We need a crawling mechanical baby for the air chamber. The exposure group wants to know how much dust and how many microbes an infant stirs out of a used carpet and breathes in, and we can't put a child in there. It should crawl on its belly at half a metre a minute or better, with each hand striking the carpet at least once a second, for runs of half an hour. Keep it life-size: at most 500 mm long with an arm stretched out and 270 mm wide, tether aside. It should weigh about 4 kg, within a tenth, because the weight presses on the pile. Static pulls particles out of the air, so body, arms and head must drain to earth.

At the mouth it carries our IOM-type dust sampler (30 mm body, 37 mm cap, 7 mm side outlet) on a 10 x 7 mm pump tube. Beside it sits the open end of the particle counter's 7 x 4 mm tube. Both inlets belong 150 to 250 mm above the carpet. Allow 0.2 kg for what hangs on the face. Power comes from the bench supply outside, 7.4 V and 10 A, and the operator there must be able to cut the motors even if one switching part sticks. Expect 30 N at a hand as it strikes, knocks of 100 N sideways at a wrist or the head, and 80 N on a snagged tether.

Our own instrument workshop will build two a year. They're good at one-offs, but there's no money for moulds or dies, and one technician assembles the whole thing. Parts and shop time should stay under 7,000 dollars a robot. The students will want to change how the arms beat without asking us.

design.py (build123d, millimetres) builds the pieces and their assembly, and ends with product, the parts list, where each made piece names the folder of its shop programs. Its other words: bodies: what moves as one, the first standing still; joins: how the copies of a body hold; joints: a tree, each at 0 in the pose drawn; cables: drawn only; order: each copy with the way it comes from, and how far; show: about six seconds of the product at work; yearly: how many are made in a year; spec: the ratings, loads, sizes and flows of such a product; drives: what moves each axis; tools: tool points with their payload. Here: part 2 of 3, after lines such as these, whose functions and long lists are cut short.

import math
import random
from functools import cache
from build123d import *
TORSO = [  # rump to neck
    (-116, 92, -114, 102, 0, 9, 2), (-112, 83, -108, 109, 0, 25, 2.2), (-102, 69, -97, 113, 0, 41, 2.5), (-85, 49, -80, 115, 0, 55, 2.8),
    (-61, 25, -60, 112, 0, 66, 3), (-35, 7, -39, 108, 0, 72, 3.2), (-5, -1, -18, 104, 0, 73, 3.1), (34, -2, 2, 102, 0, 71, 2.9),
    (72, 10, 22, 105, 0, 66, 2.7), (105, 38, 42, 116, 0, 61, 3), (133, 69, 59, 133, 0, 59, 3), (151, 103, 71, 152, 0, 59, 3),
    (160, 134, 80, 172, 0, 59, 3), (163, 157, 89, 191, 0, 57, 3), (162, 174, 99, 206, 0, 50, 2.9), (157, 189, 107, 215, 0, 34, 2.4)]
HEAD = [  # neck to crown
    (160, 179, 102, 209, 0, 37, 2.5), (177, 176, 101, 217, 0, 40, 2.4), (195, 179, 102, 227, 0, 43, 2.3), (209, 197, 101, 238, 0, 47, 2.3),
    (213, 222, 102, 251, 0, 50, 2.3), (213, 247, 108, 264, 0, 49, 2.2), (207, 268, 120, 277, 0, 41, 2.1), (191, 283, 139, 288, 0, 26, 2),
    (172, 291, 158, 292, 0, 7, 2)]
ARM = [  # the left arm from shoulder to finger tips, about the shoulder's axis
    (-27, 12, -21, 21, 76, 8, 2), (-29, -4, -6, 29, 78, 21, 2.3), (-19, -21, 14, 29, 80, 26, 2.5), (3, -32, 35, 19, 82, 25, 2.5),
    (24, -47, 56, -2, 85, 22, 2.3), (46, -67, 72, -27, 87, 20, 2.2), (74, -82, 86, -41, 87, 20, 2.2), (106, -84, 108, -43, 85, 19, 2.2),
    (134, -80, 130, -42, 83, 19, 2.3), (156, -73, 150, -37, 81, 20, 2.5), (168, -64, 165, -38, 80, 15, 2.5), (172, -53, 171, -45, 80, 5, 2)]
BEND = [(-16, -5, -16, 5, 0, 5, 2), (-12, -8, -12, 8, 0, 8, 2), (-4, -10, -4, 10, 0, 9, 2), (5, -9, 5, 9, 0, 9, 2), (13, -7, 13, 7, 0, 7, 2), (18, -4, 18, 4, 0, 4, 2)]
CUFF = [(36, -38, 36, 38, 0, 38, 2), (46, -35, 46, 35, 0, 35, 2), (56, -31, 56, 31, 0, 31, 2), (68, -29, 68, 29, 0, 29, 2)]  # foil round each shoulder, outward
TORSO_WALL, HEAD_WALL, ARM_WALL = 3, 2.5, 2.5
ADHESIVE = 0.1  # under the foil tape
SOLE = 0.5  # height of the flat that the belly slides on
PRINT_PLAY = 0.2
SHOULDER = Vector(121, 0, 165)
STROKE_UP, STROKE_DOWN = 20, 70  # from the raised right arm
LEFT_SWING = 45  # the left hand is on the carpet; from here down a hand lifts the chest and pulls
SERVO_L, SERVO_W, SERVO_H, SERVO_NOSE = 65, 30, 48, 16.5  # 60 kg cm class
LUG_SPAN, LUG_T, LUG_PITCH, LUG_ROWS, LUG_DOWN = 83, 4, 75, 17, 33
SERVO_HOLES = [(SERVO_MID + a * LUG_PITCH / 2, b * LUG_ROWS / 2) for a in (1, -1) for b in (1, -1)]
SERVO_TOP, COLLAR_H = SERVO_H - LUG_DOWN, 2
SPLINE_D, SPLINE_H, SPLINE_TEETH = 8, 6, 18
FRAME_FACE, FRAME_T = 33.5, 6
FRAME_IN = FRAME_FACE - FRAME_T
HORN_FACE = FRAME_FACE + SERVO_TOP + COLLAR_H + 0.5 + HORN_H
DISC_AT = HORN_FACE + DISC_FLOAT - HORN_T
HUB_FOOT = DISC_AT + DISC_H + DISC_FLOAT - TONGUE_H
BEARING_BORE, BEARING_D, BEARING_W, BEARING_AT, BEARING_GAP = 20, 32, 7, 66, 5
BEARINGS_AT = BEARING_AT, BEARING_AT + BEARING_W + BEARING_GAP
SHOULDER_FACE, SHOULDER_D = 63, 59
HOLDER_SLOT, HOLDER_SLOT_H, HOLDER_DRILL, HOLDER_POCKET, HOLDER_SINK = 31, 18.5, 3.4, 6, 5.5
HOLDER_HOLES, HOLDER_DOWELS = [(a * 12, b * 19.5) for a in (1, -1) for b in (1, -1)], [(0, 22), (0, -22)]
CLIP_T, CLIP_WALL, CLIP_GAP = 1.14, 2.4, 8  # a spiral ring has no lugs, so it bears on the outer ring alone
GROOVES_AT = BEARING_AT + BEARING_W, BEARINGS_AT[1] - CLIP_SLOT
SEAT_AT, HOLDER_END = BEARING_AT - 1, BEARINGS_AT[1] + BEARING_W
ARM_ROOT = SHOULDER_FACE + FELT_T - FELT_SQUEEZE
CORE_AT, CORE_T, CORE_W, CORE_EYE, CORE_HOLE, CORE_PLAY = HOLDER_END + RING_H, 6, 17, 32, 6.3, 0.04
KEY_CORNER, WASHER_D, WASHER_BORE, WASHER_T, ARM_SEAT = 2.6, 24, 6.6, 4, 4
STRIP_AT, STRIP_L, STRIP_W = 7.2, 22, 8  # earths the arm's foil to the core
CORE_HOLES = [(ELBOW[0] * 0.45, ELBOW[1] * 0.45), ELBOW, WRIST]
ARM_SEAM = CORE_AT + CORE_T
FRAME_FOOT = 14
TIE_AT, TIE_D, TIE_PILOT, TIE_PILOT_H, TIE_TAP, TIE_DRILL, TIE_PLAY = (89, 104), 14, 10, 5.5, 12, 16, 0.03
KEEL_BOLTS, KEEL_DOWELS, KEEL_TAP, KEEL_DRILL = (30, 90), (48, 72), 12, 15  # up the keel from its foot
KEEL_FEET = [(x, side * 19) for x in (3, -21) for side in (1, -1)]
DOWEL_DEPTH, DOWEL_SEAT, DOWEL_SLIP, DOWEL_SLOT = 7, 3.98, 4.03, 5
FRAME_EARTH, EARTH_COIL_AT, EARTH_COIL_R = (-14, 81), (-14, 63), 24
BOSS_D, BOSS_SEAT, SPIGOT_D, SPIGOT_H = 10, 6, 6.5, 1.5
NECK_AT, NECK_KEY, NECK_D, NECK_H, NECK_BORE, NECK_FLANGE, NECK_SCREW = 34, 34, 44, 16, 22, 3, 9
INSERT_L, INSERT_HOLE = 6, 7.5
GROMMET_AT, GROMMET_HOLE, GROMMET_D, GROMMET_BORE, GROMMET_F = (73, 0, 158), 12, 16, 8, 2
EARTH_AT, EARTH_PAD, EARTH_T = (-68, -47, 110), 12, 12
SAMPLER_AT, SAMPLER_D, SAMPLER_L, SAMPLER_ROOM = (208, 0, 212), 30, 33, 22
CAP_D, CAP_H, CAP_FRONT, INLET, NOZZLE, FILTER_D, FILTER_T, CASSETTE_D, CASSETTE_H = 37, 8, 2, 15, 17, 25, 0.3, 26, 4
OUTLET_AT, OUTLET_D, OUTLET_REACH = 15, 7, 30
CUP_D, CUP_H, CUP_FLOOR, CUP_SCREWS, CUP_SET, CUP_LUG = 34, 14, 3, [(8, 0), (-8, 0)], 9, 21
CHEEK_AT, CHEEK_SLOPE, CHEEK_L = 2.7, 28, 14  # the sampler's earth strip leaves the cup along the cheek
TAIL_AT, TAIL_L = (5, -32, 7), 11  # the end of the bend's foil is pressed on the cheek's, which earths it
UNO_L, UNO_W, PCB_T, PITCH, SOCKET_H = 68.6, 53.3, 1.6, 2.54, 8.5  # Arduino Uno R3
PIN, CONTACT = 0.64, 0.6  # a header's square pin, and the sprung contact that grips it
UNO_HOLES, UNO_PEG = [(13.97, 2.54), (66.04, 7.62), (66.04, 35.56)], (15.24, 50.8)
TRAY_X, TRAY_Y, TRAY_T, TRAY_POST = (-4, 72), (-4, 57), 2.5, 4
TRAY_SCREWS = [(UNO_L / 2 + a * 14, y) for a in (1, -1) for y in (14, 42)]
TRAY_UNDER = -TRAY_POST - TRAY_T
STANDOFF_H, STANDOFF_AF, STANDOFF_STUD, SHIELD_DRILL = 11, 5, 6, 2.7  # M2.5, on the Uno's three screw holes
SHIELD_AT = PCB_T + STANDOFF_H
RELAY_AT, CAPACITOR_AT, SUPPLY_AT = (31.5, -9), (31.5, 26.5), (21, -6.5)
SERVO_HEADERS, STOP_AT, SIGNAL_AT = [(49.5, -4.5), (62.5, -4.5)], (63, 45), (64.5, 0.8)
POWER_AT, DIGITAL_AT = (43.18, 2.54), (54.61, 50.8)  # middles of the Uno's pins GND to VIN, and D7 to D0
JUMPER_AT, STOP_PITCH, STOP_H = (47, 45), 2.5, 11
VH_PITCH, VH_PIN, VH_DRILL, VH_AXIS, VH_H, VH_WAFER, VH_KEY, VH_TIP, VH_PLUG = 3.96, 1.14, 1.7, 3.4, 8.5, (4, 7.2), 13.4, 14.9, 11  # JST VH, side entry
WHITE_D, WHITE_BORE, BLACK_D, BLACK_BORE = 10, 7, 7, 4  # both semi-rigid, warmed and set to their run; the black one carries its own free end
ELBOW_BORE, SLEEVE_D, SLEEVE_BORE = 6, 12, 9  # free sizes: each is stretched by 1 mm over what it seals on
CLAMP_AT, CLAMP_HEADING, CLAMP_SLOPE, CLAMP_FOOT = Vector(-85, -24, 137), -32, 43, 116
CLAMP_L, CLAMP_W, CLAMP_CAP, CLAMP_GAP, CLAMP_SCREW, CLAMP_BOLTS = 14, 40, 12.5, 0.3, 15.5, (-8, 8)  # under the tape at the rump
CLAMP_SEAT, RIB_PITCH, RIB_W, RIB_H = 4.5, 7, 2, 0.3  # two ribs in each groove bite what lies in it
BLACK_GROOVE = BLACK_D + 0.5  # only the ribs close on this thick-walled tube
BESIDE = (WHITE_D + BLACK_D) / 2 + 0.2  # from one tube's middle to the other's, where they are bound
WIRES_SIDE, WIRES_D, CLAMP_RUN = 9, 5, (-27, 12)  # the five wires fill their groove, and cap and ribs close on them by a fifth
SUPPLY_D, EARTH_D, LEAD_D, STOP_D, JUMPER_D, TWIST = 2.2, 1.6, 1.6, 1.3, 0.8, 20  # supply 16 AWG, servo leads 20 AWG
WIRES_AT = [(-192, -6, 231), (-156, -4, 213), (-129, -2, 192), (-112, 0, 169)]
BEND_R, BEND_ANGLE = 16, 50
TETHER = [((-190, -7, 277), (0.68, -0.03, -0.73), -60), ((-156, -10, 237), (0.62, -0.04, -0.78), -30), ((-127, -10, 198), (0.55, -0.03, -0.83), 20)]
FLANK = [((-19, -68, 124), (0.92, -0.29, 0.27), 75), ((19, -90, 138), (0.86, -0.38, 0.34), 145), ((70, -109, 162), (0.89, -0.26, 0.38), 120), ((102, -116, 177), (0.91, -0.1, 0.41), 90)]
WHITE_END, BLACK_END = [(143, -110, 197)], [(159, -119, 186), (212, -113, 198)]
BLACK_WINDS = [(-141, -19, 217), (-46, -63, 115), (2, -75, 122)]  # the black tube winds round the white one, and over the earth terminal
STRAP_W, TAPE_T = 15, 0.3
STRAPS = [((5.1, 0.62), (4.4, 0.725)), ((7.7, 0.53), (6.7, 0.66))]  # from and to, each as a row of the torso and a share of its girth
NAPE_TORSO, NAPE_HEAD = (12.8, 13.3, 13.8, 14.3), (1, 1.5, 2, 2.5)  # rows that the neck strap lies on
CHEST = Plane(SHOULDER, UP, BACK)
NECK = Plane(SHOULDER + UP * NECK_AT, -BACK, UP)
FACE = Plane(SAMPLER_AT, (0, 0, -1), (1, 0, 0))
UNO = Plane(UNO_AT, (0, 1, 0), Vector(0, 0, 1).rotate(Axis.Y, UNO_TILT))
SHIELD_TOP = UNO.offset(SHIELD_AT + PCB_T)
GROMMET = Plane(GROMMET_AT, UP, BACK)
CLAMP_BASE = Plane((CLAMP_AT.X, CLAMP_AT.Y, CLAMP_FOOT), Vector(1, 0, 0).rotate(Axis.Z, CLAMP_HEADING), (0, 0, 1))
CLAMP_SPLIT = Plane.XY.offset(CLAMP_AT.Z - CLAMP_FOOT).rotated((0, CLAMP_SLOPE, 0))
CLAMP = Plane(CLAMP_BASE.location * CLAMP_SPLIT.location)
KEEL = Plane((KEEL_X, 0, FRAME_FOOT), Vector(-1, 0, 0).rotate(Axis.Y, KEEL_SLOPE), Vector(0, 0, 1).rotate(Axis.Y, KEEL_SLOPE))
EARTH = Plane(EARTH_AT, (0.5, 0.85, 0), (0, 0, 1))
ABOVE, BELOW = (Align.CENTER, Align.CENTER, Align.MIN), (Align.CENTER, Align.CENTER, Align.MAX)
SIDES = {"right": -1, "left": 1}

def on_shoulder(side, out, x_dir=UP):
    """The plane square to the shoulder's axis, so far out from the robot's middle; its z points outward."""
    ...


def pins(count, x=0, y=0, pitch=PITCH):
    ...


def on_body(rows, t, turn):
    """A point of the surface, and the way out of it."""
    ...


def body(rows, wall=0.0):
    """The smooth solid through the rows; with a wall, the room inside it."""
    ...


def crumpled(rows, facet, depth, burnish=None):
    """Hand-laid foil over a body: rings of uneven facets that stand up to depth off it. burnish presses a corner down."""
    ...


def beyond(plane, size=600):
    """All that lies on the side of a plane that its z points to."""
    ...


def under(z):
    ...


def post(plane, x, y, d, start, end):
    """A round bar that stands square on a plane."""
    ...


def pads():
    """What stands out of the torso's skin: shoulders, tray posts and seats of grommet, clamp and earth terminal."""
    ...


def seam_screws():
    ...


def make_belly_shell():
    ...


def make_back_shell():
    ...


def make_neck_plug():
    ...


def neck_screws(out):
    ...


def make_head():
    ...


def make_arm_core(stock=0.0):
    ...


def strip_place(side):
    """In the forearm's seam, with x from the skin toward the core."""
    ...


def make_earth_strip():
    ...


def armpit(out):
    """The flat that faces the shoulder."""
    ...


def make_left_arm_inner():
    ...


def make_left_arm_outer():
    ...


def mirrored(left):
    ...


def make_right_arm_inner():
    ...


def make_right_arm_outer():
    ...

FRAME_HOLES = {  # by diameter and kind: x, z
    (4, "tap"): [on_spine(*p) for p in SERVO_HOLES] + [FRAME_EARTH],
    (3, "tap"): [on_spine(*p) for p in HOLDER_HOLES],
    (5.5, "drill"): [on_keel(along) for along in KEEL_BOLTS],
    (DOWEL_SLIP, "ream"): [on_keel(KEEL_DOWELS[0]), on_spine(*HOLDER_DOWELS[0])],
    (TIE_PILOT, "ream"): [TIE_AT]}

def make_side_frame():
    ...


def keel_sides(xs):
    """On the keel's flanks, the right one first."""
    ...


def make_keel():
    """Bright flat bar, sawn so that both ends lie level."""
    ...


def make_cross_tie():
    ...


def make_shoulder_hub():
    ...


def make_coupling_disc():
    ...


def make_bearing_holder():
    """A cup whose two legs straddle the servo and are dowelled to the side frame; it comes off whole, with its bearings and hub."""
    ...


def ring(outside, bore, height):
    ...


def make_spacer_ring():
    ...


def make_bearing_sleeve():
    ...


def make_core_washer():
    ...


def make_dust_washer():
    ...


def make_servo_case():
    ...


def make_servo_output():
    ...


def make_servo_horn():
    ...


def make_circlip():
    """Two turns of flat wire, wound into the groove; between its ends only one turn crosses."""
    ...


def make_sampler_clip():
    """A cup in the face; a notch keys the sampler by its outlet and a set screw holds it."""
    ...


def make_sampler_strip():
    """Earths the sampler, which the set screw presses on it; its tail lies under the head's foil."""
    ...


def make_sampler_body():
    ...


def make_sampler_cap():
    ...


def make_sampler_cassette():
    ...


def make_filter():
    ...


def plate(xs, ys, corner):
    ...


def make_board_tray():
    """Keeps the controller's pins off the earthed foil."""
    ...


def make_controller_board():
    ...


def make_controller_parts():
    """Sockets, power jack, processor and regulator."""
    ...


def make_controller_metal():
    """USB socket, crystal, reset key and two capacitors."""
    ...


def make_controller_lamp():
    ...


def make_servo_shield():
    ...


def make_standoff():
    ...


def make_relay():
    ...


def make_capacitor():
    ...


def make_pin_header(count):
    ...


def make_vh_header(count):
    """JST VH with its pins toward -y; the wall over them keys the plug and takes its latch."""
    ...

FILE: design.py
def make_vh_plug(count):
    """Two ribs flank the header's wall, and the latch reaches over it; the latch's barb is left out."""
    over, width = VH_H - VH_AXIS + 0.1, count * VH_PITCH - 0.06
    with BuildPart() as plug:
        Box(width, 2 * VH_AXIS - 0.2, VH_PLUG, align=ABOVE)
        with Locations((0, over + 1, 1)):
            Box((count - 1) * VH_PITCH + 2.4, over, VH_PLUG - 2, align=(Align.CENTER, Align.MAX, Align.MIN))
        with Locations((0, over, 0)):
            Box((count - 1) * VH_PITCH + 0.3, over - VH_AXIS + 0.1, VH_KEY - VH_WAFER[1] + 0.5, align=(Align.CENTER, Align.MAX, Align.MIN), mode=Mode.SUBTRACT)
        with Locations(*pins(count, pitch=VH_PITCH)):
            Box(VH_PIN - 0.04, VH_PIN - 0.04, VH_TIP - VH_WAFER[1] + 0.3, align=ABOVE, mode=Mode.SUBTRACT)
            with Locations((0, 0, VH_PLUG)):
                Hole(1.3, 2.5)
    return plug.part


def make_jumper_socket():
    with BuildPart() as socket:
        Box(2 * PITCH, PITCH, SOCKET_H, align=ABOVE)
        with Locations(*pins(2)):
            Box(PIN, 0.4, 3, align=BELOW)
            with Locations((0, 0, SOCKET_H)):
                Hole(0.55, 6)
    return socket.part


def stop_plug_outline(play):
    with BuildSketch() as outline:
        Rectangle(5.8 + play, 4.1 + play)
        with Locations((0, 2.5)):  # key
            Rectangle(1.5 + play, 1.2)
    return outline.sketch


def make_stop_socket():
    """JST XH, two poles."""
    with BuildPart() as socket:
        Box(7.4, 5.75, 7, align=ABOVE)
        with BuildSketch(Plane.XY.offset(2)):
            add(stop_plug_outline(0.04))
        extrude(amount=5, mode=Mode.SUBTRACT)
        with GridLocations(STOP_PITCH, 1, 2, 1):
            with Locations((0, 0, -3)):
                Box(PIN, PIN, 9, align=ABOVE)
    return socket.part


def make_stop_plug():
    with BuildPart() as plug:
        with BuildSketch(Plane.XY.offset(2)):
            add(stop_plug_outline(0))
        extrude(amount=STOP_H - 2)
        with GridLocations(STOP_PITCH, 1, 2, 1):
            Box(CONTACT, CONTACT, 6.5, align=ABOVE, mode=Mode.SUBTRACT)
            with Locations((0, 0, STOP_H)):
                Hole(0.8, 3)
    return plug.part


def make_grommet():
    """Pushed in from outside: its tapered lip springs out behind the wall."""
    with BuildPart() as grommet:
        Cylinder(GROMMET_D / 2, GROMMET_F, align=ABOVE)
        fillet(grommet.edges().sort_by(Axis.Z)[-1], 1.2)
        Cylinder(GROMMET_HOLE / 2, TORSO_WALL, align=BELOW)
        with Locations((0, 0, -TORSO_WALL)):
            Cone(GROMMET_HOLE / 2 - 0.5, GROMMET_HOLE / 2 + 0.7, GROMMET_F, align=BELOW)
        Hole(GROMMET_BORE / 2)
    return grommet.part


LUG_RING, LUG_BARREL = 0.75, 4.3


def make_earth_lug():
    with BuildPart() as lug:
        with BuildSketch():
            Circle(4)
            Rectangle(9, 2.8, align=(Align.MIN, Align.CENTER))
            Circle(2.15, mode=Mode.SUBTRACT)
        extrude(amount=LUG_RING)
        add(post(Plane.YZ, 0, LUG_BARREL / 2, LUG_BARREL, 7, 17))
        add(post(Plane.YZ, 0, LUG_BARREL / 2, 1.8, 10, 17), mode=Mode.SUBTRACT)
    return lug.part


# ---------------------------------------------------------------- tether
def clamp_groove(y, d):
    ribs = [p for x in (RIB_PITCH / 2, -RIB_PITCH / 2) for p in ((x + RIB_W / 2, d / 2), (x + RIB_W / 6, d / 2 - RIB_H), (x - RIB_W / 6, d / 2 - RIB_H), (x - RIB_W / 2, d / 2))]
    with BuildPart() as groove:
        with BuildSketch():
            Polygon((-2 * CLAMP_L, 0), (2 * CLAMP_L, 0), (2 * CLAMP_L, d / 2), *ribs, (-2 * CLAMP_L, d / 2), align=None)
        revolve(axis=Axis.X)
    return Pos(0, y) * groove.part


def clamp_grooves():
    web = post(Plane.YZ, -WHITE_D / 2, 0, BLACK_D - 1, -CLAMP_L * 2, CLAMP_L * 2)
    return [clamp_groove(0, WHITE_D), clamp_groove(-BESIDE, BLACK_GROOVE), clamp_groove(WIRES_SIDE, WIRES_D), web]


def make_clamp_base():
    with BuildPart() as base:
        with BuildSketch():
            RectangleRounded(CLAMP_L + 2, CLAMP_W - 10, 4)
        extrude(amount=CLAMP_AT.Z - CLAMP_FOOT + CLAMP_L)
        with BuildSketch(CLAMP_SPLIT):
            RectangleRounded(CLAMP_L, CLAMP_W, 4)
        extrude(amount=-INSERT_HOLE - 2)
        add(beyond(CLAMP_SPLIT.offset(-CLAMP_GAP / 2)), mode=Mode.SUBTRACT)
        with Locations(CLAMP_SPLIT.location * Pos(CLAMP_L)):  # room for the tie
            Box(CLAMP_L, CLAMP_W, CLAMP_L, mode=Mode.SUBTRACT)
        add([CLAMP_SPLIT.location * groove for groove in clamp_grooves()], mode=Mode.SUBTRACT)
        add([post(CLAMP_SPLIT, 0, side * CLAMP_SCREW, 4, -INSERT_HOLE, 0) for side in (1, -1)], mode=Mode.SUBTRACT)
        with Locations(*[(0, y, 4) for y in CLAMP_BOLTS]):
            Cylinder(1.7, 8, mode=Mode.SUBTRACT)
            Cylinder(3.1, 40, align=ABOVE, mode=Mode.SUBTRACT)
    return base.part


def make_clamp_cap():
    """Drawn down until it seats on the base, which limits its squeeze to about 250 N and its stress to 12 MPa."""
    with BuildPart() as cap:
        with BuildSketch(Plane.XY.offset(CLAMP_GAP / 2)):
            RectangleRounded(CLAMP_L, CLAMP_W, 4)
        extrude(amount=CLAMP_CAP)
        fillet(cap.edges().group_by(Axis.Z)[-1], 1.5)
        add(clamp_grooves(), mode=Mode.SUBTRACT)
        with Locations(*[(0, side * CLAMP_SCREW, CLAMP_GAP / 2 + CLAMP_CAP) for side in (1, -1)]):
            CounterBoreHole(1.7, 3, CLAMP_GAP / 2 + CLAMP_CAP - CLAMP_SEAT)
    return cap.part


def station(place, heading, angle):
    """A plane across the tubes, with the black one on its x."""
    outboard = Vector(heading).cross(Vector(0, 0, 1)).normalized()
    return Plane(place, outboard.rotate(Axis((0, 0, 0), heading), angle), heading)


def through_clamp(side, before, after):
    """A path over points, straight through its groove of the clamp; a point may come with its heading."""
    ends = [(CLAMP.from_local_coords((x, side, 0)), CLAMP.x_dir) for x in CLAMP_RUN]
    return Wire([curve([*before, ends[0]]), Edge.make_line(ends[0][0], ends[1][0]), curve([ends[1], *after])])


def headed(stop):
    return len(tuple(stop)) == 2


def curve(stops):
    points = [Vector(stop[0] if headed(stop) else stop) for stop in stops]
    ways = [Vector(stop[1]) if headed(stop) else points[min(k + 1, len(points) - 1)] - points[max(k - 1, 0)] for k, stop in enumerate(stops)]
    return Edge.make_spline(points, [way.normalized() for way in ways], scale=False)


def hose(path, outside, bore):
    with BuildPart() as tube:
        with BuildSketch(Plane(path @ 0, z_dir=path % 0)):
            Circle(outside / 2)
            if bore:
                Circle(bore / 2, mode=Mode.SUBTRACT)
        sweep(path=path)
    return tube.part


def bend_path():
    """Out of the sampler's side, then back toward the shoulder."""
    start, corner = (FACE.from_local_coords((0, -y, OUTLET_AT)) for y in (CUP_D / 2 + 2, OUTLET_REACH + 1))
    inward = Vector(-0.97, 0, -0.26).normalized()
    turn = math.radians(BEND_ANGLE)
    end = corner + Vector(0, -BEND_R * math.sin(turn), 0) + inward * BEND_R * (1 - math.cos(turn))
    way = Vector(0, -math.cos(turn), 0) + inward * math.sin(turn)
    return Wire([Edge.make_line(start, corner), Edge.make_tangent_arc(corner, (0, -1, 0), end), Edge.make_line(end, end + way * 18)])


def sleeve_plane():
    path = bend_path()
    return Plane(path @ 1, z_dir=path % 1)


def make_elbow():
    return hose(bend_path(), WHITE_D, ELBOW_BORE)


def make_sleeve():
    return ring(SLEEVE_D, SLEEVE_BORE, 40)


def make_white_tube():
    end = sleeve_plane()
    mouth = end.origin + end.z_dir * 32
    path = through_clamp(0, [s[:2] for s in TETHER], [*(s[:2] for s in FLANK), *WHITE_END, (mouth, -end.z_dir)])
    return hose(Wire([*path.edges(), Edge.make_line(mouth, end.origin + end.z_dir)]), WHITE_D, WHITE_BORE)


def make_black_tube():
    before, after = ([(station(*s).from_local_coords((BESIDE, 0, 0)), s[1]) for s in stations] for stations in (TETHER, FLANK))
    tether, rump, hip = BLACK_WINDS
    return hose(through_clamp(-BESIDE, [*before[:2], tether, before[2]], [rump, after[0], hip, *after[1:], *BLACK_END]), BLACK_D, BLACK_BORE)


def round_tubes(grow):
    with BuildSketch() as outline:
        lean = (WHITE_D - BLACK_D) / 2 / BESIDE
        touch = [(x + r * lean, r * math.sqrt(1 - lean**2)) for x, r in ((0, WHITE_D / 2 + grow), (BESIDE, BLACK_D / 2 + grow))]
        Polygon(*[(x, -y) for x, y in touch], *touch[::-1], align=None)
        Circle(WHITE_D / 2 + grow)
        with Locations((BESIDE, 0)):
            Circle(BLACK_D / 2 + grow)
    return outline.sketch


def make_cable_tie():
    with BuildPart() as tie:
        extrude(round_tubes(1), amount=1.25, both=True)
        with Locations((0, WHITE_D / 2 + 2.2)):
            Box(5, 3.6, 4.7)
        extrude(round_tubes(0.02), amount=3, both=True, mode=Mode.SUBTRACT)
    return tie.part


def make_tube_wrap():
    """Round the black tube; its ends, stuck together, stand up behind the white one."""
    with BuildPart() as wrap:
        with BuildSketch():
            with Locations((BESIDE, 0)):
                Circle(BLACK_D / 2 + 0.7)
            Polygon((BESIDE, BLACK_D / 2), (BESIDE, BLACK_D / 2 + 0.7), (1, WHITE_D / 2 + 0.8), (-15, WHITE_D / 2 + 0.8), (-15, WHITE_D / 2 + 0.2), (1, WHITE_D / 2 + 0.2), align=None)
            Circle(WHITE_D / 2 + 0.04, mode=Mode.SUBTRACT)
            with Locations((BESIDE, 0)):
                Circle(BLACK_D / 2 + 0.06, mode=Mode.SUBTRACT)
        extrude(amount=4, both=True)
    return wrap.part


def make_tether_wrap():
    with BuildPart() as wrap:
        extrude(round_tubes(0.7), amount=9.5, both=True)
        extrude(round_tubes(0.04), amount=9.5, both=True, mode=Mode.SUBTRACT)
    return wrap.part


def make_lead_wrap():
    """Wound tight on the two twisted servo leads."""
    with BuildPart() as wrap:
        with BuildSketch():
            SlotOverall(10.2, 6.4)
            SlotOverall(7.4, 3.6, mode=Mode.SUBTRACT)
        extrude(amount=16)
    return wrap.part


def make_wire_wrap():
    """Binds the tether's five wires where they leave the tubes."""
    return ring(WIRES_D + 2, WIRES_D + 0.4, STRAP_W)


def tape(edges, thickness):
    """A strip through pairs of points, each with its way out of the surface."""
    ways = [(m + n).normalized() * thickness for (_, m), (_, n) in edges]
    return Solid.make_loft([Wire.make_polygon([p, q, q + way, p + way]) for ((p, _), (q, _)), way in zip(edges, ways)], ruled=True)


def strap(start, end, thickness, first=()):
    """Tape pressed on along the flank; first: edges of its way before it reaches the foil."""
    edges = list(first)
    for k in range(7):
        t, turn = (a + (b - a) * k / 6 for a, b in zip(start, end))
        half = STRAP_W / 2 / (on_body(TORSO, t + 0.5, turn)[0] - on_body(TORSO, t - 0.5, turn)[0]).length
        edges.append([(p + way, way) for p, way in (on_body(TORSO, t + a * half, turn) for a in (-1, 1))])
    return tape(edges, thickness)


def make_rear_strap(thickness=TAPE_T):
    on_tray = [[(UNO.from_local_coords((x, 25 + a * STRAP_W / 2, -TRAY_POST)), UNO.z_dir) for a in (1, -1)] for x in (TRAY_X[0] + 10, TRAY_X[0] - 0.3)]
    return strap(*STRAPS[0], thickness, on_tray)


def make_front_strap(thickness=TAPE_T):
    return strap(*STRAPS[1], thickness)


def make_neck_strap(thickness=TAPE_T):
    """Foil tape up the nape: it earths the head's foil to the torso's."""
    edges = []
    for rows, places in ((TORSO, NAPE_TORSO), (HEAD, NAPE_HEAD)):
        for t in places:
            p, way = on_body(rows, t, 0.5)
            edges.append([(p + way + Vector(0, a * STRAP_W / 2, 0), way) for a in (-1, 1)])
    return tape(edges, thickness)


# ---------------------------------------------------------------- foil: thin crumpled tape, each wrap one solid out to its creases
def largest(part):
    return max(part.solids(), key=lambda solid: solid.volume)


def make_torso_foil():
    def burnish(p):  # flat under the belly, and where the arms pass
        flank = SHOULDER_FACE - TAPE_T if p.X > 80 else 100
        return Vector(p.X, max(min(p.Y, flank), -flank), 0 if p.Z < 2 else p.Z)

    cuff = crumpled(CUFF, 8, 2.5)
    with BuildPart() as foil:
        add([crumpled(TORSO, 10, 3.8, burnish), post(EARTH, 0, 0, EARTH_PAD + 1, -8, TAPE_T), *(Location(SHOULDER, (0, 0, side * 90)) * cuff for side in (1, -1))])
        add([body(TORSO, -ADHESIVE) - under(SOLE - ADHESIVE), beyond(NECK), *pads(), *(post(on_shoulder(side, SHOULDER_FACE), 0, 0, 80, 0, 20) for side in (1, -1)),
             post(EARTH, 0, 0, 4.5, -1, 1), post(EARTH, 4, 0, 30, TAPE_T, 8), post(GROMMET, 0, 0, GROMMET_D + 2, -1, 8),
             make_rear_strap(5), make_front_strap(5), make_neck_strap(4)], mode=Mode.SUBTRACT)
        with BuildSketch(UNO.offset(TRAY_UNDER)):  # pressed down under the tray and the clamp
            add(plate(TRAY_X, TRAY_Y, 4))
        extrude(amount=5, mode=Mode.SUBTRACT)
        with BuildSketch(CLAMP_BASE):
            RectangleRounded(CLAMP_L + 3, CLAMP_W - 9, 4)
        extrude(amount=6, mode=Mode.SUBTRACT)
    return largest(foil.part)


@cache
def make_head_foil():
    with BuildPart() as foil:
        add(crumpled(HEAD, 8.5, 3.4))
        add([body(HEAD, -ADHESIVE), beyond(-NECK), post(FACE, 0, 0, CUP_D + 0.6, -10, 20), post(CUP_LUG_FACE, 0, 0, 9, -CUP_LUG, 2),
             make_neck_strap(4), FACE.location * make_sampler_strip()], mode=Mode.SUBTRACT)
    return largest(foil.part)

@cache
def make_left_arm_foil():
    down = Vector(0, 0, -1).rotate(Axis.Y, -LEFT_SWING)

    def burnish(p):  # beaten flat where the hand strikes
        return p + down * (SHOULDER.Z - p.dot(down)) if p.dot(down) > SHOULDER.Z - 1 else p

    with BuildPart() as foil:
        add(crumpled(ARM, 7.5, 3, burnish))
        add([body(ARM, -ADHESIVE), armpit(ARM_ROOT + 1)], mode=Mode.SUBTRACT)
    return largest(foil.part)


def make_right_arm_foil():
    return mirrored(make_left_arm_foil())


def make_elbow_foil():
    path = bend_path()
    start, end = path @ 0.1, path @ 0.75
    tail = Plane(FACE.from_local_coords(TAIL_AT), z_dir=-FACE.z_dir.rotate(Axis.Z, -CHEEK_SLOPE))
    with BuildPart() as foil:
        add(Plane((start + end) / 4 + (path @ 0.42) / 2, end - start, (end - start).cross(path % 0)).location * crumpled(BEND, 5, 2.2))
        add(post(tail, 0, 0, STRIP_W, 0, TAIL_L))
        add([make_head_foil(), hose(path, WHITE_D + 2 * ADHESIVE, 0), beyond(Plane(path @ 0.02, z_dir=(0, 1, 0))), beyond(sleeve_plane().offset(-9.2))], mode=Mode.SUBTRACT)
    return largest(foil.part)


# ---------------------------------------------------------------- standard parts
SCREW_HEADS = {  # head's diameter and height, and the key
    "ISO4762": {2.5: (4.5, 2.5, 2), 3: (5.5, 3, 2.5), 4: (7, 4, 3), 5: (8.5, 5, 4)},
    "ISO7380": {4: (7.6, 2.2, 2.5), 6: (10.5, 3.3, 4)}, "ISO10642": {3: (6.72, 0, 2)}, "ISO4026": {3: (3, 0, 1.5)}}


@cache
def screw(name):
    standard, size = name.split()
    d, length = map(float, size[1:].split("x"))
    head, high, key = SCREW_HEADS[standard][d]
    with BuildPart() as part:
        Cylinder(d / 2, length, align=BELOW)
        chamfer(part.edges().sort_by(Axis.Z)[0], d / 9)
        if high:
            Cylinder(head / 2, high, align=ABOVE)
            fillet(part.edges().sort_by(Axis.Z)[-1], high * (0.8 if standard == "ISO7380" else 0.1))
        elif head > d:
            Cone(d / 2, head / 2, (head - d) / 2, align=BELOW)
        with BuildSketch(Plane.XY.offset(high)):
            RegularPolygon(key / 2, 6, major_radius=False)
        extrude(amount=-0.55 * (high or d), mode=Mode.SUBTRACT)
    return part.part


@cache
def insert(d, length=INSERT_L):
    with BuildPart() as part:
        Cylinder((d + 1) / 2, length, align=BELOW)
        Hole(d / 2)
    return part.part


def make_dowel():
    with BuildPart() as dowel:
        Cylinder(2, 12, align=ABOVE)
        chamfer(dowel.edges().filter_by(GeomType.CIRCLE), 0.4)
    return dowel.part


SCREWS = {"Servo screw": "ISO4762 M4x10", "Horn screw": "ISO7380 M4x8", "Holder screw": "ISO4762 M3x30",
          "Keel screw": "ISO4762 M5x16", "Tie screw": "ISO4762 M5x12", "Belly screw": "ISO4762 M4x16",
          "Seam screw": "ISO4762 M3x12", "Neck screw": "ISO4762 M3x10", "Clip screw": "ISO10642 M3x8", "Set screw": "ISO4026 M3x6",
          "Tray screw": "ISO10642 M3x8", "Controller screw": "ISO4762 M2.5x6", "Clamp screw": "ISO4762 M3x10", "Core screw": "ISO7380 M6x16",
          "Arm screw": "ISO4762 M3x16", "Earth screw": "ISO4762 M4x6"}


# ---------------------------------------------------------------- places
def at(plane, *points):
    return [plane.location * Location(Vector(p)) for p in points]


def fixed(out, *points):
    """On both shoulders' axes, the right one first."""
    return [place for side in (-1, 1) for place in at(on_shoulder(side, out), *(points or [(0, 0)]))]


def swung(out, *points):
    """The same, turned with the arms."""
    ways = (-1, Vector(1, 0, 0)), (1, Vector(1, 0, 0).rotate(Axis.Y, LEFT_SWING))
    return [place for side, way in ways for place in at(on_shoulder(side, out, way), *(points or [(0, 0)]))]


def on_frames(out, *points):
    return [Plane((x, side * out, z), (1, 0, 0), (0, side, 0)).location for side in (-1, 1) for x, z in points]


def on_arms(out):
    return [arm * Plane((x, side * out, z), (1, 0, 0), (0, side, 0)).location for side, arm in ((-1, RIGHT_ARM), (1, LEFT_ARM)) for x, z in CORE_HOLES]


FLIP = Rot(X=180)
RIGHT_ARM, LEFT_ARM = Location(SHOULDER), Location(SHOULDER, (0, LEFT_SWING, 0))
FRAME_LUG = Plane((FRAME_EARTH[0], -FRAME_FACE, FRAME_EARTH[1]), (-1, 0, 0), (0, -1, 0))
INNER_LUG = Plane(EARTH.offset(-EARTH_T).origin, (1, 0, 0), (0, 0, -1))
OUTER_LUG = EARTH.offset(TAPE_T)
CUP_LUG_FACE = Plane(FACE.location * Plane((0, CUP_LUG, CUP_SET), (1, 0, 0), (0, 1, 0)).location)
VH_HEADERS = [*at(SHIELD_TOP, *SERVO_HEADERS), at(SHIELD_TOP, SUPPLY_AT)[0] * Rot(Z=-90)]
*SERVO_PLUGS, SUPPLY_PLUG = (Plane(header * Location((0, -VH_WAFER[1], VH_AXIS), (90, 0, 0))) for header in VH_HEADERS)
STOP, JUMPER_OUT, JUMPER_IN = (Plane(place) for place in at(SHIELD_TOP, STOP_AT, JUMPER_AT, SIGNAL_AT))
LEAD_WRAP = Plane((40, 14, 138), (0, 0.9, 0.45), (0.5, -0.4, 0.8))
WIRE_WRAP = Plane(Vector(WIRES_AT[0]) * 0.6 + Vector(WIRES_AT[1]) * 0.4, z_dir=Vector(WIRES_AT[1]) - Vector(WIRES_AT[0]))


def in_clamp(x):
    return Plane(CLAMP.from_local_coords((x, 0, 0)), -CLAMP.y_dir, -CLAMP.x_dir).location


# ---------------------------------------------------------------- wiring
RED = "#d8301c"


def wire(d, colour, *stops, on=("torso", "torso")):
    """A cable over points; a point may come with its heading. on: the bodies of its two halves."""
    through = [[on[2 * k >= len(stops)], *([round(v, 2) for v in Vector(p)] for p in (stop if headed(stop) else [stop]))] for k, stop in enumerate(stops)]
    return {"d": d, "finish": f"{colour} plastic", "through": through}


def port(plane, point, way):
    return plane.from_local_coords(point), plane.from_local_coords(way) - plane.origin


def tether_wire(y, z):
    """From the tether through the clamp's third groove, at y and z in it."""
    spread = CLAMP.y_dir * y + CLAMP.z_dir * z
    return [*(port(WIRE_WRAP, (y, z, along), (0, 0, 1)) for along in (-16, 0, STRAP_W)), *(Vector(p) + spread for p in WIRES_AT[2:]),
            *(port(CLAMP, (x, WIRES_SIDE + y, z), (1, 0, 0)) for x in (-17, -7, 7))]


def supply_wire(k):
    spread = Vector(0, 0.6, -0.8) * k * 1.25
    flank = (-58, -24, 117), (-48, -34, 115), (-43, -48, 111), (-32, -60, 108), (-21, -69, 103), (-14, -77, 93), (-4, -81, 87), (4, -76, 96), (5, -64, 113)
    return wire(SUPPLY_D, RED, *tether_wire(k * 1.1, 0.6), *(Vector(p) + spread for p in flank),
                *(port(SUPPLY_PLUG, (k * VH_PITCH / 2, 0, VH_PLUG + out), (0, 0, -1)) for out in (6, -1)))


def stop_wire(k, colour):
    rise = (-71, -15, 126), (-68, -5, 130), (-65, 7, 138), (-57, 19, 148)
    over = port(STOP, (k * STOP_PITCH / 2, 4.5, STOP_H + 4.5), (0, -1, 0)), port(STOP, (k * STOP_PITCH / 2, 0, STOP_H), (0, 0, -1))
    return wire(STOP_D, colour, *tether_wire(k * 1.4, -1.15), *(Vector(p) + Vector(k, k, 0) for p in rise), *over)


def servo_lead(side, plug):
    """Three wires, twisted from the plug up the spine, through the grommet and over the servo to its end."""
    half, y = 1.9 * side, side * (FRAME_FACE - LUG_DOWN + 4)
    loop = [((56, -1, 168), (0.8, -0.4, 0.3)), ((63, -8, 163), (0, -0.4, -1)), ((56, -12, 156), (-1, -0.1, 0)), ((48, -10, 165), (0, 0.2, 1)), ((58, -5, 174), (1, 0.2, 0))]
    slack = loop if side < 0 else [((53, 7, 163), (0.4, -0.2, 0.9)), ((62, 4, 168), (1, -0.2, -0.3))]  # the right one loops once
    inside = [port(CHEST, (u, y, v), way) for u, v, way in ((-16, 21, (1, 0, 0)), (15, 19, (1, 0, 0)), (25, 9.5, (0, 0, -1)), (SERVO_NOSE, 0, (-1, 0, 0)))]
    path = curve([port(plug, (0, 0, VH_PLUG), (0, 0, 1)), port(LEAD_WRAP, (half, 0, -1), (0, 0, 1)), port(LEAD_WRAP, (half, 0, 17), (0, 0, 1)),
                  *slack, port(GROMMET, (0, half, 4), (0, 0, -1)), port(GROMMET, (0, half, -6), (0, 0, -1)), *inside])
    steps, cables = round(path.length / TWIST) * 5, []
    for k, colour in enumerate(("#5a3418", RED, "#f09020")):
        points = []
        for i in range(steps + 1):
            way, turn, fan, flat = path % (i / steps), math.tau * (i / 5 + k / 3), max(1 - i / 4, 0), max(1 - (steps - i) / 2, 0)
            across = (Vector(0, 1, 0) - way * way.Y).normalized()
            twist = (across * math.cos(turn) + across.cross(way) * math.sin(turn)) * 0.6 * LEAD_D
            points.append(path @ (i / steps) + twist * (1 - fan - flat) + (across * fan * VH_PITCH + across.cross(way) * flat * LEAD_D) * (k - 1))
        cables.append(wire(LEAD_D, colour, *points))
    return cables


def jumper(k, colour):
    ends = [port(socket, (k * PITCH / 2, 0, SOCKET_H), (0, 0, way)) for socket, way in ((JUMPER_OUT, 1), (JUMPER_IN, -1))]
    return wire(JUMPER_D, colour, ends[0], ((ends[0][0] + ends[1][0]) / 2 + UNO.z_dir * (13 + 3 * k), ends[1][0] - ends[0][0]), ends[1])


def lug_mouth(plane, way):
    return port(plane, (15, 0, LUG_BARREL / 2), (way, 0, 0))


def earth_link():
    """From the rump's terminal to the frame, 330 mm long: its coil lies beside the right frame, and lets the back be laid aside."""
    x, z = EARTH_COIL_AT
    coil = [((x + EARTH_COIL_R * math.sin(a), -50 + 0.8 * a, z + EARTH_COIL_R * math.cos(a)), (math.cos(a), 0, -math.sin(a))) for a in map(math.radians, range(0, 631, 45))]
    return wire(EARTH_D, "green", lug_mouth(INNER_LUG, 1), *coil, lug_mouth(FRAME_LUG, -1))


def names(piece, *numbers):
    return [f"{piece}-{k}" for k in numbers or [1]]


def put(copies, way=(0, 0, 1), travel=40):
    return {"put": copies, "from": list(Vector(way)), "travel": travel}


def laid(copy, how):
    return {"put": [copy], "in_place": how}


def drive_steps(n, side):
    """One side frame with its drive. Holder, hub and bearings are built on the bench: each bearing is pressed by its inner ring, with the hub backed."""
    out, back, four = (0, side, 0), (0, -side, 0), range(4 * n - 3, 4 * n + 1)
    inner, outer = (names("Bearing outer ring", k) + names("Bearing inner ring", k) for k in (n, n + 2))
    return [{"group": f"hub {n}", "steps": [{"put": names("Shoulder hub", n)}, put(inner, out), put(names("Bearing sleeve", n), out)]},
            {"group": f"holder {n}", "steps": [{"put": names("Bearing holder", n)}, put(names("Dowel", 2 * n + 3, 2 * n + 4), back),
                                               put(names("Circlip", n), out), put(names("Circlip", n + 2), out), put([f"@hub {n}"], back, 70), put(outer, out)]},
            {"group": f"drive {n}", "steps": [
                {"put": names("Side frame", n)}, put(names("Servo case", n) + names("Servo output", n), out), put(names("Servo screw", *four), out),
                put(names("Servo horn", n), out), put(names("Horn screw", n), out), put(names("Coupling disc", n), out),
                put([f"@holder {n}"], out, 55), put(names("Holder screw", *four), out, 55)]}]


def arm_steps(n, side, hand):
    out, three = (0, side, 0), range(3 * n - 2, 3 * n + 1)
    return [put(names("Dust washer", n), out), put(names("Spacer ring", n), out),
            {"group": f"arm {n}", "steps": [{"put": names(f"{hand} arm inner")}, put(names("Arm insert", *three), out), put(names("Arm core", n), out)]},
            put([f"@arm {n}"], out), put(names("Core washer", n), out), put(names("Core screw", n), out), put(names("Earth strip", n), out),
            put(names(f"{hand} arm outer"), out), put(names("Arm screw", *three), out)]


def arm_copies(n, hand):
    each = "Servo output", "Servo horn", "Horn screw", "Coupling disc", "Shoulder hub", "Bearing sleeve", "Spacer ring", "Arm core", "Core washer", "Core screw", "Earth strip"
    return [*(f"{piece}-{n}" for piece in each), *names("Bearing inner ring", n, n + 2), *(f"{hand} arm {part}-1" for part in ("inner", "outer", "foil")),
            *(copy for piece in ("Arm insert", "Arm screw") for copy in names(piece, *range(3 * n - 2, 3 * n + 1)))]


def made(name, material, finish, **more):
    return {name: {"folder": name.lower().replace(" ", "_"), "material": material, "finish": finish, **more}}


def bought(name, material, finish, grams, **more):
    return {"bought": name, "material": material, "finish": finish, "grams": grams, **more}


def thread(d, pitch, start, end, male=False):
    return {"male": male, "d": d, "pitch": pitch, "from": list(start), "to": list(end)}


def tapped(d, pitch, points, start, end):
    return [thread(d, pitch, (x, y, start), (x, y, end)) for x, y in points]


if __name__ == "__main__":
    fastener = {piece: screw(size) for piece, size in SCREWS.items()}
    frame, core, disc, sleeve = make_side_frame(), make_arm_core(), make_coupling_disc(), make_bearing_sleeve()
    case, output, horn, hub, holder = make_servo_case(), make_servo_output(), make_servo_horn(), make_shoulder_hub(), make_bearing_holder()
    outer_ring, inner_ring = ring(BEARING_D, 24.3, BEARING_W), ring(23.8, BEARING_BORE, BEARING_W)
    circlip, spacer, felt, dowel = make_circlip(), make_spacer_ring(), make_dust_washer(), make_dowel()
    tie_washer, core_washer, lug, cable_tie = ring(15, 5.3, 2), make_core_washer(), make_earth_lug(), make_cable_tie()
    strip, standoff = make_earth_strip(), make_standoff()
    servo_header, servo_plug, jumper_socket = make_vh_header(3), make_vh_plug(3), make_jumper_socket()
    assembly = Compound(children=[
        Location() * make_belly_shell(),  # Belly shell-1
        Location() * make_back_shell(),  # Back shell-1
        Location() * make_head(),  # Head-1
        NECK.location * make_neck_plug(),  # Neck plug-1
        RIGHT_ARM * make_right_arm_inner(),  # Right arm inner-1
        RIGHT_ARM * make_right_arm_outer(),  # Right arm outer-1
        LEFT_ARM * make_left_arm_inner(),  # Left arm inner-1
        LEFT_ARM * make_left_arm_outer(),  # Left arm outer-1
        Location() * make_torso_foil(),  # Torso foil-1
        Location() * make_head_foil(),  # Head foil-1
        RIGHT_ARM * make_right_arm_foil(),  # Right arm foil-1
        LEFT_ARM * make_left_arm_foil(),  # Left arm foil-1
        Location() * make_elbow_foil(),  # Elbow foil-1
        *[Plane.XZ.offset(y).location * frame for y in (FRAME_IN, -FRAME_FACE)],  # Side frame
        KEEL.location * make_keel(),  # Keel-1
        Plane((TIE_AT[0], 0, TIE_AT[1]), (1, 0, 0), (0, 1, 0)).location * make_cross_tie(),  # Cross tie-1
        *[place * dowel for place in [KEEL.location * side.offset(-DOWEL_DEPTH).location for side in keel_sides(KEEL_DOWELS)] + [seat * FLIP for seat in fixed(FRAME_FACE + DOWEL_DEPTH, *HOLDER_DOWELS)]],  # Dowel
        *[KEEL.location * side.offset(FRAME_T).location * fastener["Keel screw"] for side in keel_sides(KEEL_BOLTS)],  # Keel screw
        *[place * tie_washer for place in on_frames(FRAME_FACE, TIE_AT)],  # Tie washer
        *[place * fastener["Tie screw"] for place in on_frames(FRAME_FACE + 2, TIE_AT)],  # Tie screw
        *[place * FLIP * fastener["Belly screw"] for place in at(Plane.XY.offset(FRAME_FOOT - BOSS_SEAT), *KEEL_FEET)],  # Belly screw
        *[place * case for place in fixed(FRAME_FACE)],  # Servo case
        *[place * output for place in swung(FRAME_FACE + SERVO_TOP + COLLAR_H)],  # Servo output
        *[place * fastener["Servo screw"] for place in fixed(FRAME_FACE + LUG_T, *SERVO_HOLES)],  # Servo screw
        *[place * horn for place in swung(HORN_FACE)],  # Servo horn
        *[place * fastener["Horn screw"] for place in swung(HORN_FACE)],  # Horn screw
        *[place * disc for place in swung(DISC_AT)],  # Coupling disc
        *[place * hub for place in swung(HUB_FOOT)],  # Shoulder hub
        *[place * holder for place in fixed(FRAME_FACE)],  # Bearing holder
        *[place * fastener["Holder screw"] for place in fixed(SHOULDER_FACE - HOLDER_SINK, *HOLDER_HOLES)],  # Holder screw
        *[place * outer_ring for out in BEARINGS_AT for place in fixed(out)],  # Bearing outer ring
        *[place * inner_ring for out in BEARINGS_AT for place in swung(out)],  # Bearing inner ring
        *[place * circlip for out in (GROOVES_AT[0], BEARINGS_AT[1] - CLIP_T) for place in fixed(out)],  # Circlip
        *[place * sleeve for place in swung(BEARING_AT + BEARING_W)],  # Bearing sleeve
        *[place * spacer for place in swung(HOLDER_END)],  # Spacer ring
        *[place * felt for place in fixed(SHOULDER_FACE)],  # Dust washer
        *[arm * Plane.XZ.offset(y).location * core for arm, y in ((RIGHT_ARM, CORE_AT), (LEFT_ARM, -ARM_SEAM))],  # Arm core
        *[place * core_washer for place in swung(ARM_SEAM)],  # Core washer
        *[place * fastener["Core screw"] for place in swung(ARM_SEAM + WASHER_T)],  # Core screw
        *[arm * strip_place(side).location * strip for side, arm in ((-1, RIGHT_ARM), (1, LEFT_ARM))],  # Earth strip
        *[place * insert(3) for place in on_arms(CORE_AT)],  # Arm insert
        *[place * fastener["Arm screw"] for place in on_arms(ARM_SEAM + ARM_SEAT)],  # Arm screw
        *[place * Pos(Z=-(SPIGOT_H + PRINT_PLAY) * (k > 3)) * insert(3) for k, place in enumerate(seam_screws())],  # Seam insert
        *[place * Pos(Z=BOSS_SEAT) * fastener["Seam screw"] for place in seam_screws()],  # Seam screw
        *[place * insert(3) for place in neck_screws(NECK_D / 2 - 0.5)],  # Neck insert
        *[place * fastener["Neck screw"] for place in neck_screws(NECK_D / 2 + 4)],  # Neck screw
        *[place * insert(3) for place in at(FACE.offset(-CUP_FLOOR), *CUP_SCREWS)],  # Face insert
        FACE.location * make_sampler_clip(),  # Sampler clip-1
        *[place * fastener["Clip screw"] for place in at(FACE, *CUP_SCREWS)],  # Clip screw
        CUP_LUG_FACE.location * insert(3, 4),  # Clip insert-1
        CUP_LUG_FACE.location * fastener["Set screw"],  # Set screw-1
        FACE.location * make_sampler_strip(),  # Sampler strip-1
        FACE.location * make_sampler_body(),  # Sampler body-1
        FACE.offset(SAMPLER_L - CASSETTE_H).location * make_filter(),  # Filter-1
        FACE.offset(SAMPLER_L).location * make_sampler_cassette(),  # Sampler cassette-1
        FACE.offset(SAMPLER_L + CAP_FRONT).location * make_sampler_cap(),  # Sampler cap-1
        *[place * insert(3) for place in at(UNO.offset(TRAY_UNDER), *TRAY_SCREWS)],  # Tray insert
        UNO.location * make_board_tray(),  # Board tray-1
        *[place * fastener["Tray screw"] for place in at(UNO.offset(-TRAY_POST), *TRAY_SCREWS)],  # Tray screw
        *[place * insert(2.5, 4) for place in at(UNO, *UNO_HOLES)],  # Post insert
        UNO.location * make_controller_board(),  # Controller board-1
        UNO.offset(PCB_T).location * make_controller_parts(),  # Controller parts-1
        UNO.offset(PCB_T).location * make_controller_metal(),  # Controller metalwork-1
        at(UNO, (20, 30.5, PCB_T))[0] * make_controller_lamp(),  # Controller lamp-1
        *[place * standoff for place in at(UNO.offset(PCB_T), *UNO_HOLES)],  # Standoff
        *[place * fastener["Controller screw"] for place in at(SHIELD_TOP, *UNO_HOLES)],  # Controller screw
        UNO.offset(SHIELD_AT).location * make_servo_shield(),  # Servo shield-1
        at(UNO.offset(SHIELD_AT), POWER_AT)[0] * FLIP * make_pin_header(3),  # Power header-1
        at(UNO.offset(SHIELD_AT), DIGITAL_AT)[0] * FLIP * make_pin_header(8),  # Digital header-1
        at(SHIELD_TOP, RELAY_AT)[0] * make_relay(),  # Relay-1
        at(SHIELD_TOP, CAPACITOR_AT)[0] * make_capacitor(),  # Capacitor-1
        VH_HEADERS[2] * make_vh_header(2),  # Supply header-1
        *[place * servo_header for place in VH_HEADERS[:2]],  # Servo header
        *[plane.location * jumper_socket for plane in (JUMPER_OUT, JUMPER_IN)],  # Jumper socket
        STOP.location * make_stop_socket(),  # Stop socket-1
        *[plug.location * servo_plug for plug in SERVO_PLUGS],  # Servo plug
        SUPPLY_PLUG.location * make_vh_plug(2),  # Supply plug-1
        STOP.location * make_stop_plug(),  # Stop plug-1
        GROMMET.location * make_grommet(),  # Grommet-1
        INNER_LUG.location * insert(4, EARTH_T),  # Earth insert-1
        *[plane.location * lug for plane in (FRAME_LUG, INNER_LUG, OUTER_LUG)],  # Earth lug
        *[plane.offset(LUG_RING).location * fastener["Earth screw"] for plane in (FRAME_LUG, INNER_LUG, OUTER_LUG)],  # Earth screw
        CLAMP_BASE.location * make_clamp_base(),  # Clamp base-1
        CLAMP.location * make_clamp_cap(),  # Clamp cap-1
        *[place * insert(3) for place in at(CLAMP_BASE, *((0, y) for y in CLAMP_BOLTS)) + at(CLAMP, *((0, a * CLAMP_SCREW, -CLAMP_GAP / 2) for a in (1, -1)))],  # Clamp insert
        *[place * fastener["Clamp screw"] for place in at(CLAMP_BASE, *((0, y, 4) for y in CLAMP_BOLTS)) + at(CLAMP, *((0, a * CLAMP_SCREW, CLAMP_SEAT) for a in (1, -1)))],  # Clamp screw
        Location() * make_elbow(),  # Elbow-1
        sleeve_plane().offset(-9).location * make_sleeve(),  # Sleeve-1
        Location() * make_white_tube(),  # White tube-1
        Location() * make_black_tube(),  # Black tube-1
        *[place * cable_tie for place in (station(*TETHER[2]).location, in_clamp(10), station(*FLANK[1]).location)],  # Cable tie
        station(*FLANK[3]).location * make_tube_wrap(),  # Tube wrap-1
        in_clamp(-17) * make_tether_wrap(),  # Tether wrap-1
        LEAD_WRAP.location * make_lead_wrap(),  # Lead wrap-1
        WIRE_WRAP.location * make_wire_wrap(),  # Wire wrap-1
        Location() * make_neck_strap(),  # Neck strap-1
        Location() * make_rear_strap(),  # Rear strap-1
        Location() * make_front_strap(),  # Front strap-1
    ])

SERVO = "hobby servo large 160 g, 65 x 30 x 48, digital, steel gears 280:1, 180 deg, 5.8 N m, 7.4 V 5 A, 20 AWG lead"
CONTROLLER = "Arduino Uno R3 controller module, 5 V 50 mA"
SAMPLER = "IOM inhalable dust sampler, 15 mm inlet, conductive plastic"
FOIL, TAPE = "aluminium foil tape 50 mm wide, conductive adhesive", "PVC tape, black, 15 mm wide"
COPPER_TAPE = "tinned copper earthing tape 8 x 0.3, conductive adhesive"
GREY, BLACK = "#c4c4c4 plastic", "black plastic"
INSERTS = {"Seam insert": ["Belly shell"] * 6, "Neck insert": ["Neck plug"] * 2, "Face insert": ["Head"] * 2, "Tray insert": ["Back shell"] * 4,
           "Arm insert": ["Right arm inner"] * 3 + ["Left arm inner"] * 3, "Clamp insert": ["Back shell"] * 2 + ["Clamp base"] * 2,
           "Clip insert": ["Sampler clip"], "Post insert": ["Board tray"] * 3, "Earth insert": ["Back shell"]}
ON_SHIELD = ["Relay-1", "Capacitor-1", "Supply header-1", *names("Servo header", 1, 2), *names("Jumper socket", 1, 2), "Stop socket-1"]
UNDER_SHIELD = ["Power header-1", "Digital header-1"]
HAND = Vector(166, 80, -66)

product = {
    "name": "Crawling infant robot",
    "yearly": 2,
    "pieces": {
        **{k: v for name in ("Belly shell", "Back shell", "Head", "Neck plug", "Right arm inner", "Right arm outer", "Left arm inner", "Left arm outer", "Board tray")
           for k, v in made(name, "PA12", GREY).items()},
        **made("Sampler clip", "PA12", BLACK), **made("Clamp base", "PA12", BLACK), **made("Clamp cap", "PA12", BLACK),
        **made("Side frame", "aluminium 6061-T6", "aluminium", threads=tapped(4, 0.7, FRAME_HOLES[4, "tap"], 0, FRAME_T) + tapped(3, 0.5, FRAME_HOLES[3, "tap"], 0, FRAME_T)),
        **made("Keel", "mild steel S235", "zinc steel"), **made("Cross tie", "aluminium 6061-T6", "aluminium"),
        **made("Coupling disc", "acetal (POM)", BLACK), **made("Core washer", "mild steel S235", "zinc steel"), **made("Arm core", "aluminium 6061-T6", "aluminium"),
        **made("Shoulder hub", "aluminium 6061-T6", "aluminium"), **made("Bearing holder", "aluminium 6061-T6", "aluminium"), **made("Bearing sleeve", "aluminium 6061-T6", "aluminium"),
        **made("Spacer ring", "aluminium 6061-T6", "aluminium"), **made("Dust washer", "felt", "light grey felt"), **made("Servo shield", "FR4", "#14181c plastic"),
        **{name: bought(FOIL, "aluminium foil", "chrome", grams, flexible=name != "Elbow foil")
           for name, grams in (("Torso foil", 45), ("Head foil", 14), ("Right arm foil", 12), ("Left arm foil", 12), ("Elbow foil", 1))},
        **{name: bought(TAPE, "pvc", BLACK, 0.4, flexible=True) for name in ("Rear strap", "Front strap", "Tube wrap", "Tether wrap", "Lead wrap", "Wire wrap")},
        "Neck strap": bought(FOIL, "aluminium foil", "chrome", 0.3, flexible=True),
        "Earth strip": bought(COPPER_TAPE, "copper, tinned", "tin", 0.4), "Sampler strip": bought(COPPER_TAPE, "copper, tinned", "tin", 0.5, flexible=True),
        "Servo case": bought(SERVO, "pa6, glass-filled", BLACK, 155),
        "Servo output": bought(SERVO, "steel", "steel", 5, threads=tapped(4, 0.7, [(0, 0)], SPLINE_H, SPLINE_H - 9)),
        "Servo horn": bought("straight double-arm horn 34 x 14, machined, 18-tooth spline", "aluminium", "aluminium", 5),
        # Sealed, with conductive grease; balls, cage and seals are left out
        "Bearing outer ring": {"bought": "BEARING 6804"}, "Bearing inner ring": {"bought": "BEARING 6804"},
        "Circlip": bought("spiral bore circlip without lugs, two turns, 32 x 1.14, wall 2.4, for the DIN 472 groove 33.7 x 1.3", "spring steel", "blackened spring steel", 2, flexible=True),
        # Every screw that goes into steel or aluminium, but for the earth's, is set with medium threadlocker, which is no piece here
        **{piece: {"bought": size} for piece, size in SCREWS.items()},
        **{piece: {"bought": {"Clip insert": "INSERT M3x4", "Post insert": "INSERT M2.5x4", "Earth insert": "INSERT M4x12"}.get(piece, "INSERT M3x6")} for piece in INSERTS},
        "Dowel": {"bought": "ISO2338 4x12"},
        "Tie washer": bought("heavy washer DIN 7349 M5, 15 x 2, 200 HV", "steel", "zinc steel", 2.4),
        "Standoff": bought("male-female hexagon standoff M2.5 x 11 + 6, 5 across flats, brass", "brass", "nickel", 2,
                           threads=[thread(2.5, 0.45, (0, 0, 0), (0, 0, -STANDOFF_STUD), male=True), *tapped(2.5, 0.45, [(0, 0)], STANDOFF_H, STANDOFF_H - STANDOFF_STUD)]),
        "Sampler body": bought(SAMPLER, "conductive pp", BLACK, 13, threads=[thread(SAMPLER_D, 1, (0, 0, SAMPLER_L), (0, 0, SAMPLER_L - 7), male=True)]),
        "Sampler cap": bought(SAMPLER, "conductive pp", BLACK, 4, threads=[thread(SAMPLER_D, 1, (0, 0, -CAP_H), (0, 0, -CAP_FRONT))]),
        "Sampler cassette": bought(SAMPLER, "conductive pp", BLACK, 2), "Filter": bought("membrane filter 25 mm", "pc", "white plastic", 0.05),
        "Controller board": bought(CONTROLLER, "FR4", "#0d4f7c plastic", 11), "Controller parts": bought(CONTROLLER, "pbt", BLACK, 8),

        "Controller metalwork": bought(CONTROLLER, "tinned steel", "tin", 6), "Controller lamp": bought(CONTROLLER, "epoxy", "#8cf03c plastic", 0.01),
        "Relay": bought("relay SRD-05VDC-SL-C, coil 5 V 0.36 W, contact 10 A", "pbt", "#123fb4 plastic", 10),
        "Capacitor": bought("axial electrolytic capacitor 1000 uF 16 V, 10 x 25", "aluminium", "aluminium", 3.5),
        **{f"{use} header": bought(f"JST VH connector, {count} poles, side entry, keyed, 10 A", "brass in pa66", BLACK, 0.5 * count) for use, count in (("Supply", 2), ("Servo", 3))},
        **{f"{use} plug": bought(f"JST VH crimp plug, {count} poles, latching, 10 A", "pa66", BLACK, 0.5 * count) for use, count in (("Supply", 2), ("Servo", 3))},
        **{piece: bought(f"shield connector strip, {count} pins at 2.54 mm", "brass in pbt", BLACK, 0.06 * count) for piece, count in (("Power header", 3), ("Digital header", 8))},
        "Jumper socket": bought("socket strip, 2 contacts at 2.54 mm", "brass in pbt", BLACK, 0.2),
        "Stop socket": bought("JST XH connector, 2 poles, upright", "brass in pa66", BLACK, 0.3), "Stop plug": bought("JST XH crimp plug, 2 poles", "pa66", BLACK, 0.3),
        "Grommet": bought("push-in rubber grommet for a 12 mm hole, 12 x 8, 3 mm panel", "rubber", "black rubber", 1, flexible=True),
        "Earth lug": bought("insulated earth ring lug for an M4 stud, 1 mm2", "copper, tinned", "#b42820 plastic", 0.6),
        "White tube": bought("polyethylene tube 10 x 7", "LDPE", "#e6e6e2 plastic", 19, flexible=True, tube=WHITE_D),
        "Black tube": bought("conductive polyethylene tube 7 x 4, carbon-filled", "LDPE", BLACK, 15, flexible=True, tube=BLACK_D),
        "Elbow": bought("silicone tube 10 x 6", "silicone", "#e6e6e2 plastic", 2, flexible=True, tube=WHITE_D),
        "Sleeve": bought("silicone tube 12 x 9", "silicone", "#e4d8b4 plastic", 2, flexible=True),
        "Cable tie": bought("cable tie 2.5 x 100, nylon, 80 N", "pa66", "natural white nylon", 0.3, flexible=True),
    },
    "bodies": {"torso": ["Belly shell-1"], "right arm": arm_copies(1, "Right"), "left arm": arm_copies(2, "Left")},
    "joins": [
        *([f"{piece}-{k}", f"{host}-1", "press"] for piece, hosts in INSERTS.items() for k, host in enumerate(hosts, 1)),
        *([f"Dowel-{k}", host, "press"] for k, host in enumerate(names("Keel", 1, 1, 1, 1) + names("Bearing holder", 1, 1, 2, 2), 1)),
        *([ring, f"Shoulder hub-{n}", "press"] for n in (1, 2) for ring in names("Bearing inner ring", n, n + 2)),
        *([f"{a}-{n}", f"{b}-{n}", how] for n in (1, 2) for a, b, how in (("Earth strip", "Arm core", "glue"), ("Servo plug", "Servo header", "press"))),
        ["Supply plug-1", "Supply header-1", "press"], ["Stop plug-1", "Stop socket-1", "press"], ["Grommet-1", "Back shell-1", "snap"],
        *([copy, "Servo shield-1", "solder"] for copy in ON_SHIELD + UNDER_SHIELD), *([copy, "Controller parts-1", "press"] for copy in UNDER_SHIELD),
        *([f"{a}-1", f"{b}-1", "glue"] for a, b in (
            ("Torso foil", "Belly shell"), ("Torso foil", "Back shell"), ("Head foil", "Head"), *((f"{hand} arm foil", f"{hand} arm {half}") for hand in ("Right", "Left") for half in ("inner", "outer")),
            ("Elbow foil", "Elbow"), ("Elbow foil", "Head foil"), ("Rear strap", "Torso foil"), ("Rear strap", "Board tray"), ("Front strap", "Torso foil"),
            ("Neck strap", "Torso foil"), ("Neck strap", "Head foil"), ("Sampler strip", "Head foil"))),
        ["Tube wrap-1", "Black tube-1", "linked"], ["Tether wrap-1", "White tube-1", "linked"],  # tape that is wound round the tubes and sticks to itself
        ["Elbow-1", "Sampler body-1", "press"], ["Sleeve-1", "Elbow-1", "press"], ["Sleeve-1", "White tube-1", "press"],
        ["Clamp cap-1", "White tube-1", "clamp"],  # the same cap squeezes the black tube and the wires
        *([tie, tube, "tie"] for tie in names("Cable tie", 1, 2, 3) for tube in ("White tube-1", "Black tube-1")),
    ],
    "joints": [{"name": f"{hand} shoulder", "type": "hinge", "on": "torso", "moves": f"{hand} arm", "at": list(on_shoulder(side, (BEARING_AT + HOLDER_END) / 2).origin),
                "axis": [0, 1, 0], "range": [-STROKE_UP - swing, STROKE_DOWN - swing]} for hand, side, swing in (("right", -1, 0), ("left", 1, LEFT_SWING))],
    "drives": [{"joint": f"{hand} shoulder", "by": [f"Servo case-{n}", f"Servo output-{n}"], "rated": 1.9, "peak": 5.8, "speed": 300, "brake": False}
               for n, hand in enumerate(SIDES, 1)],
    # The hands are feet and carry no payload; what the carpet puts on them stands under the loads of "spec".
    "tools": [{"on": "Sampler clip-1", "at": list(FACE.offset(SAMPLER_L).origin), "payload_kg": 0.2},
              {"on": "Right arm outer-1", "at": list((RIGHT_ARM * Pos(HAND.X, -HAND.Y, HAND.Z)).position), "payload_kg": 0},
              {"on": "Left arm outer-1", "at": list((LEFT_ARM * Pos(HAND)).position), "payload_kg": 0}],
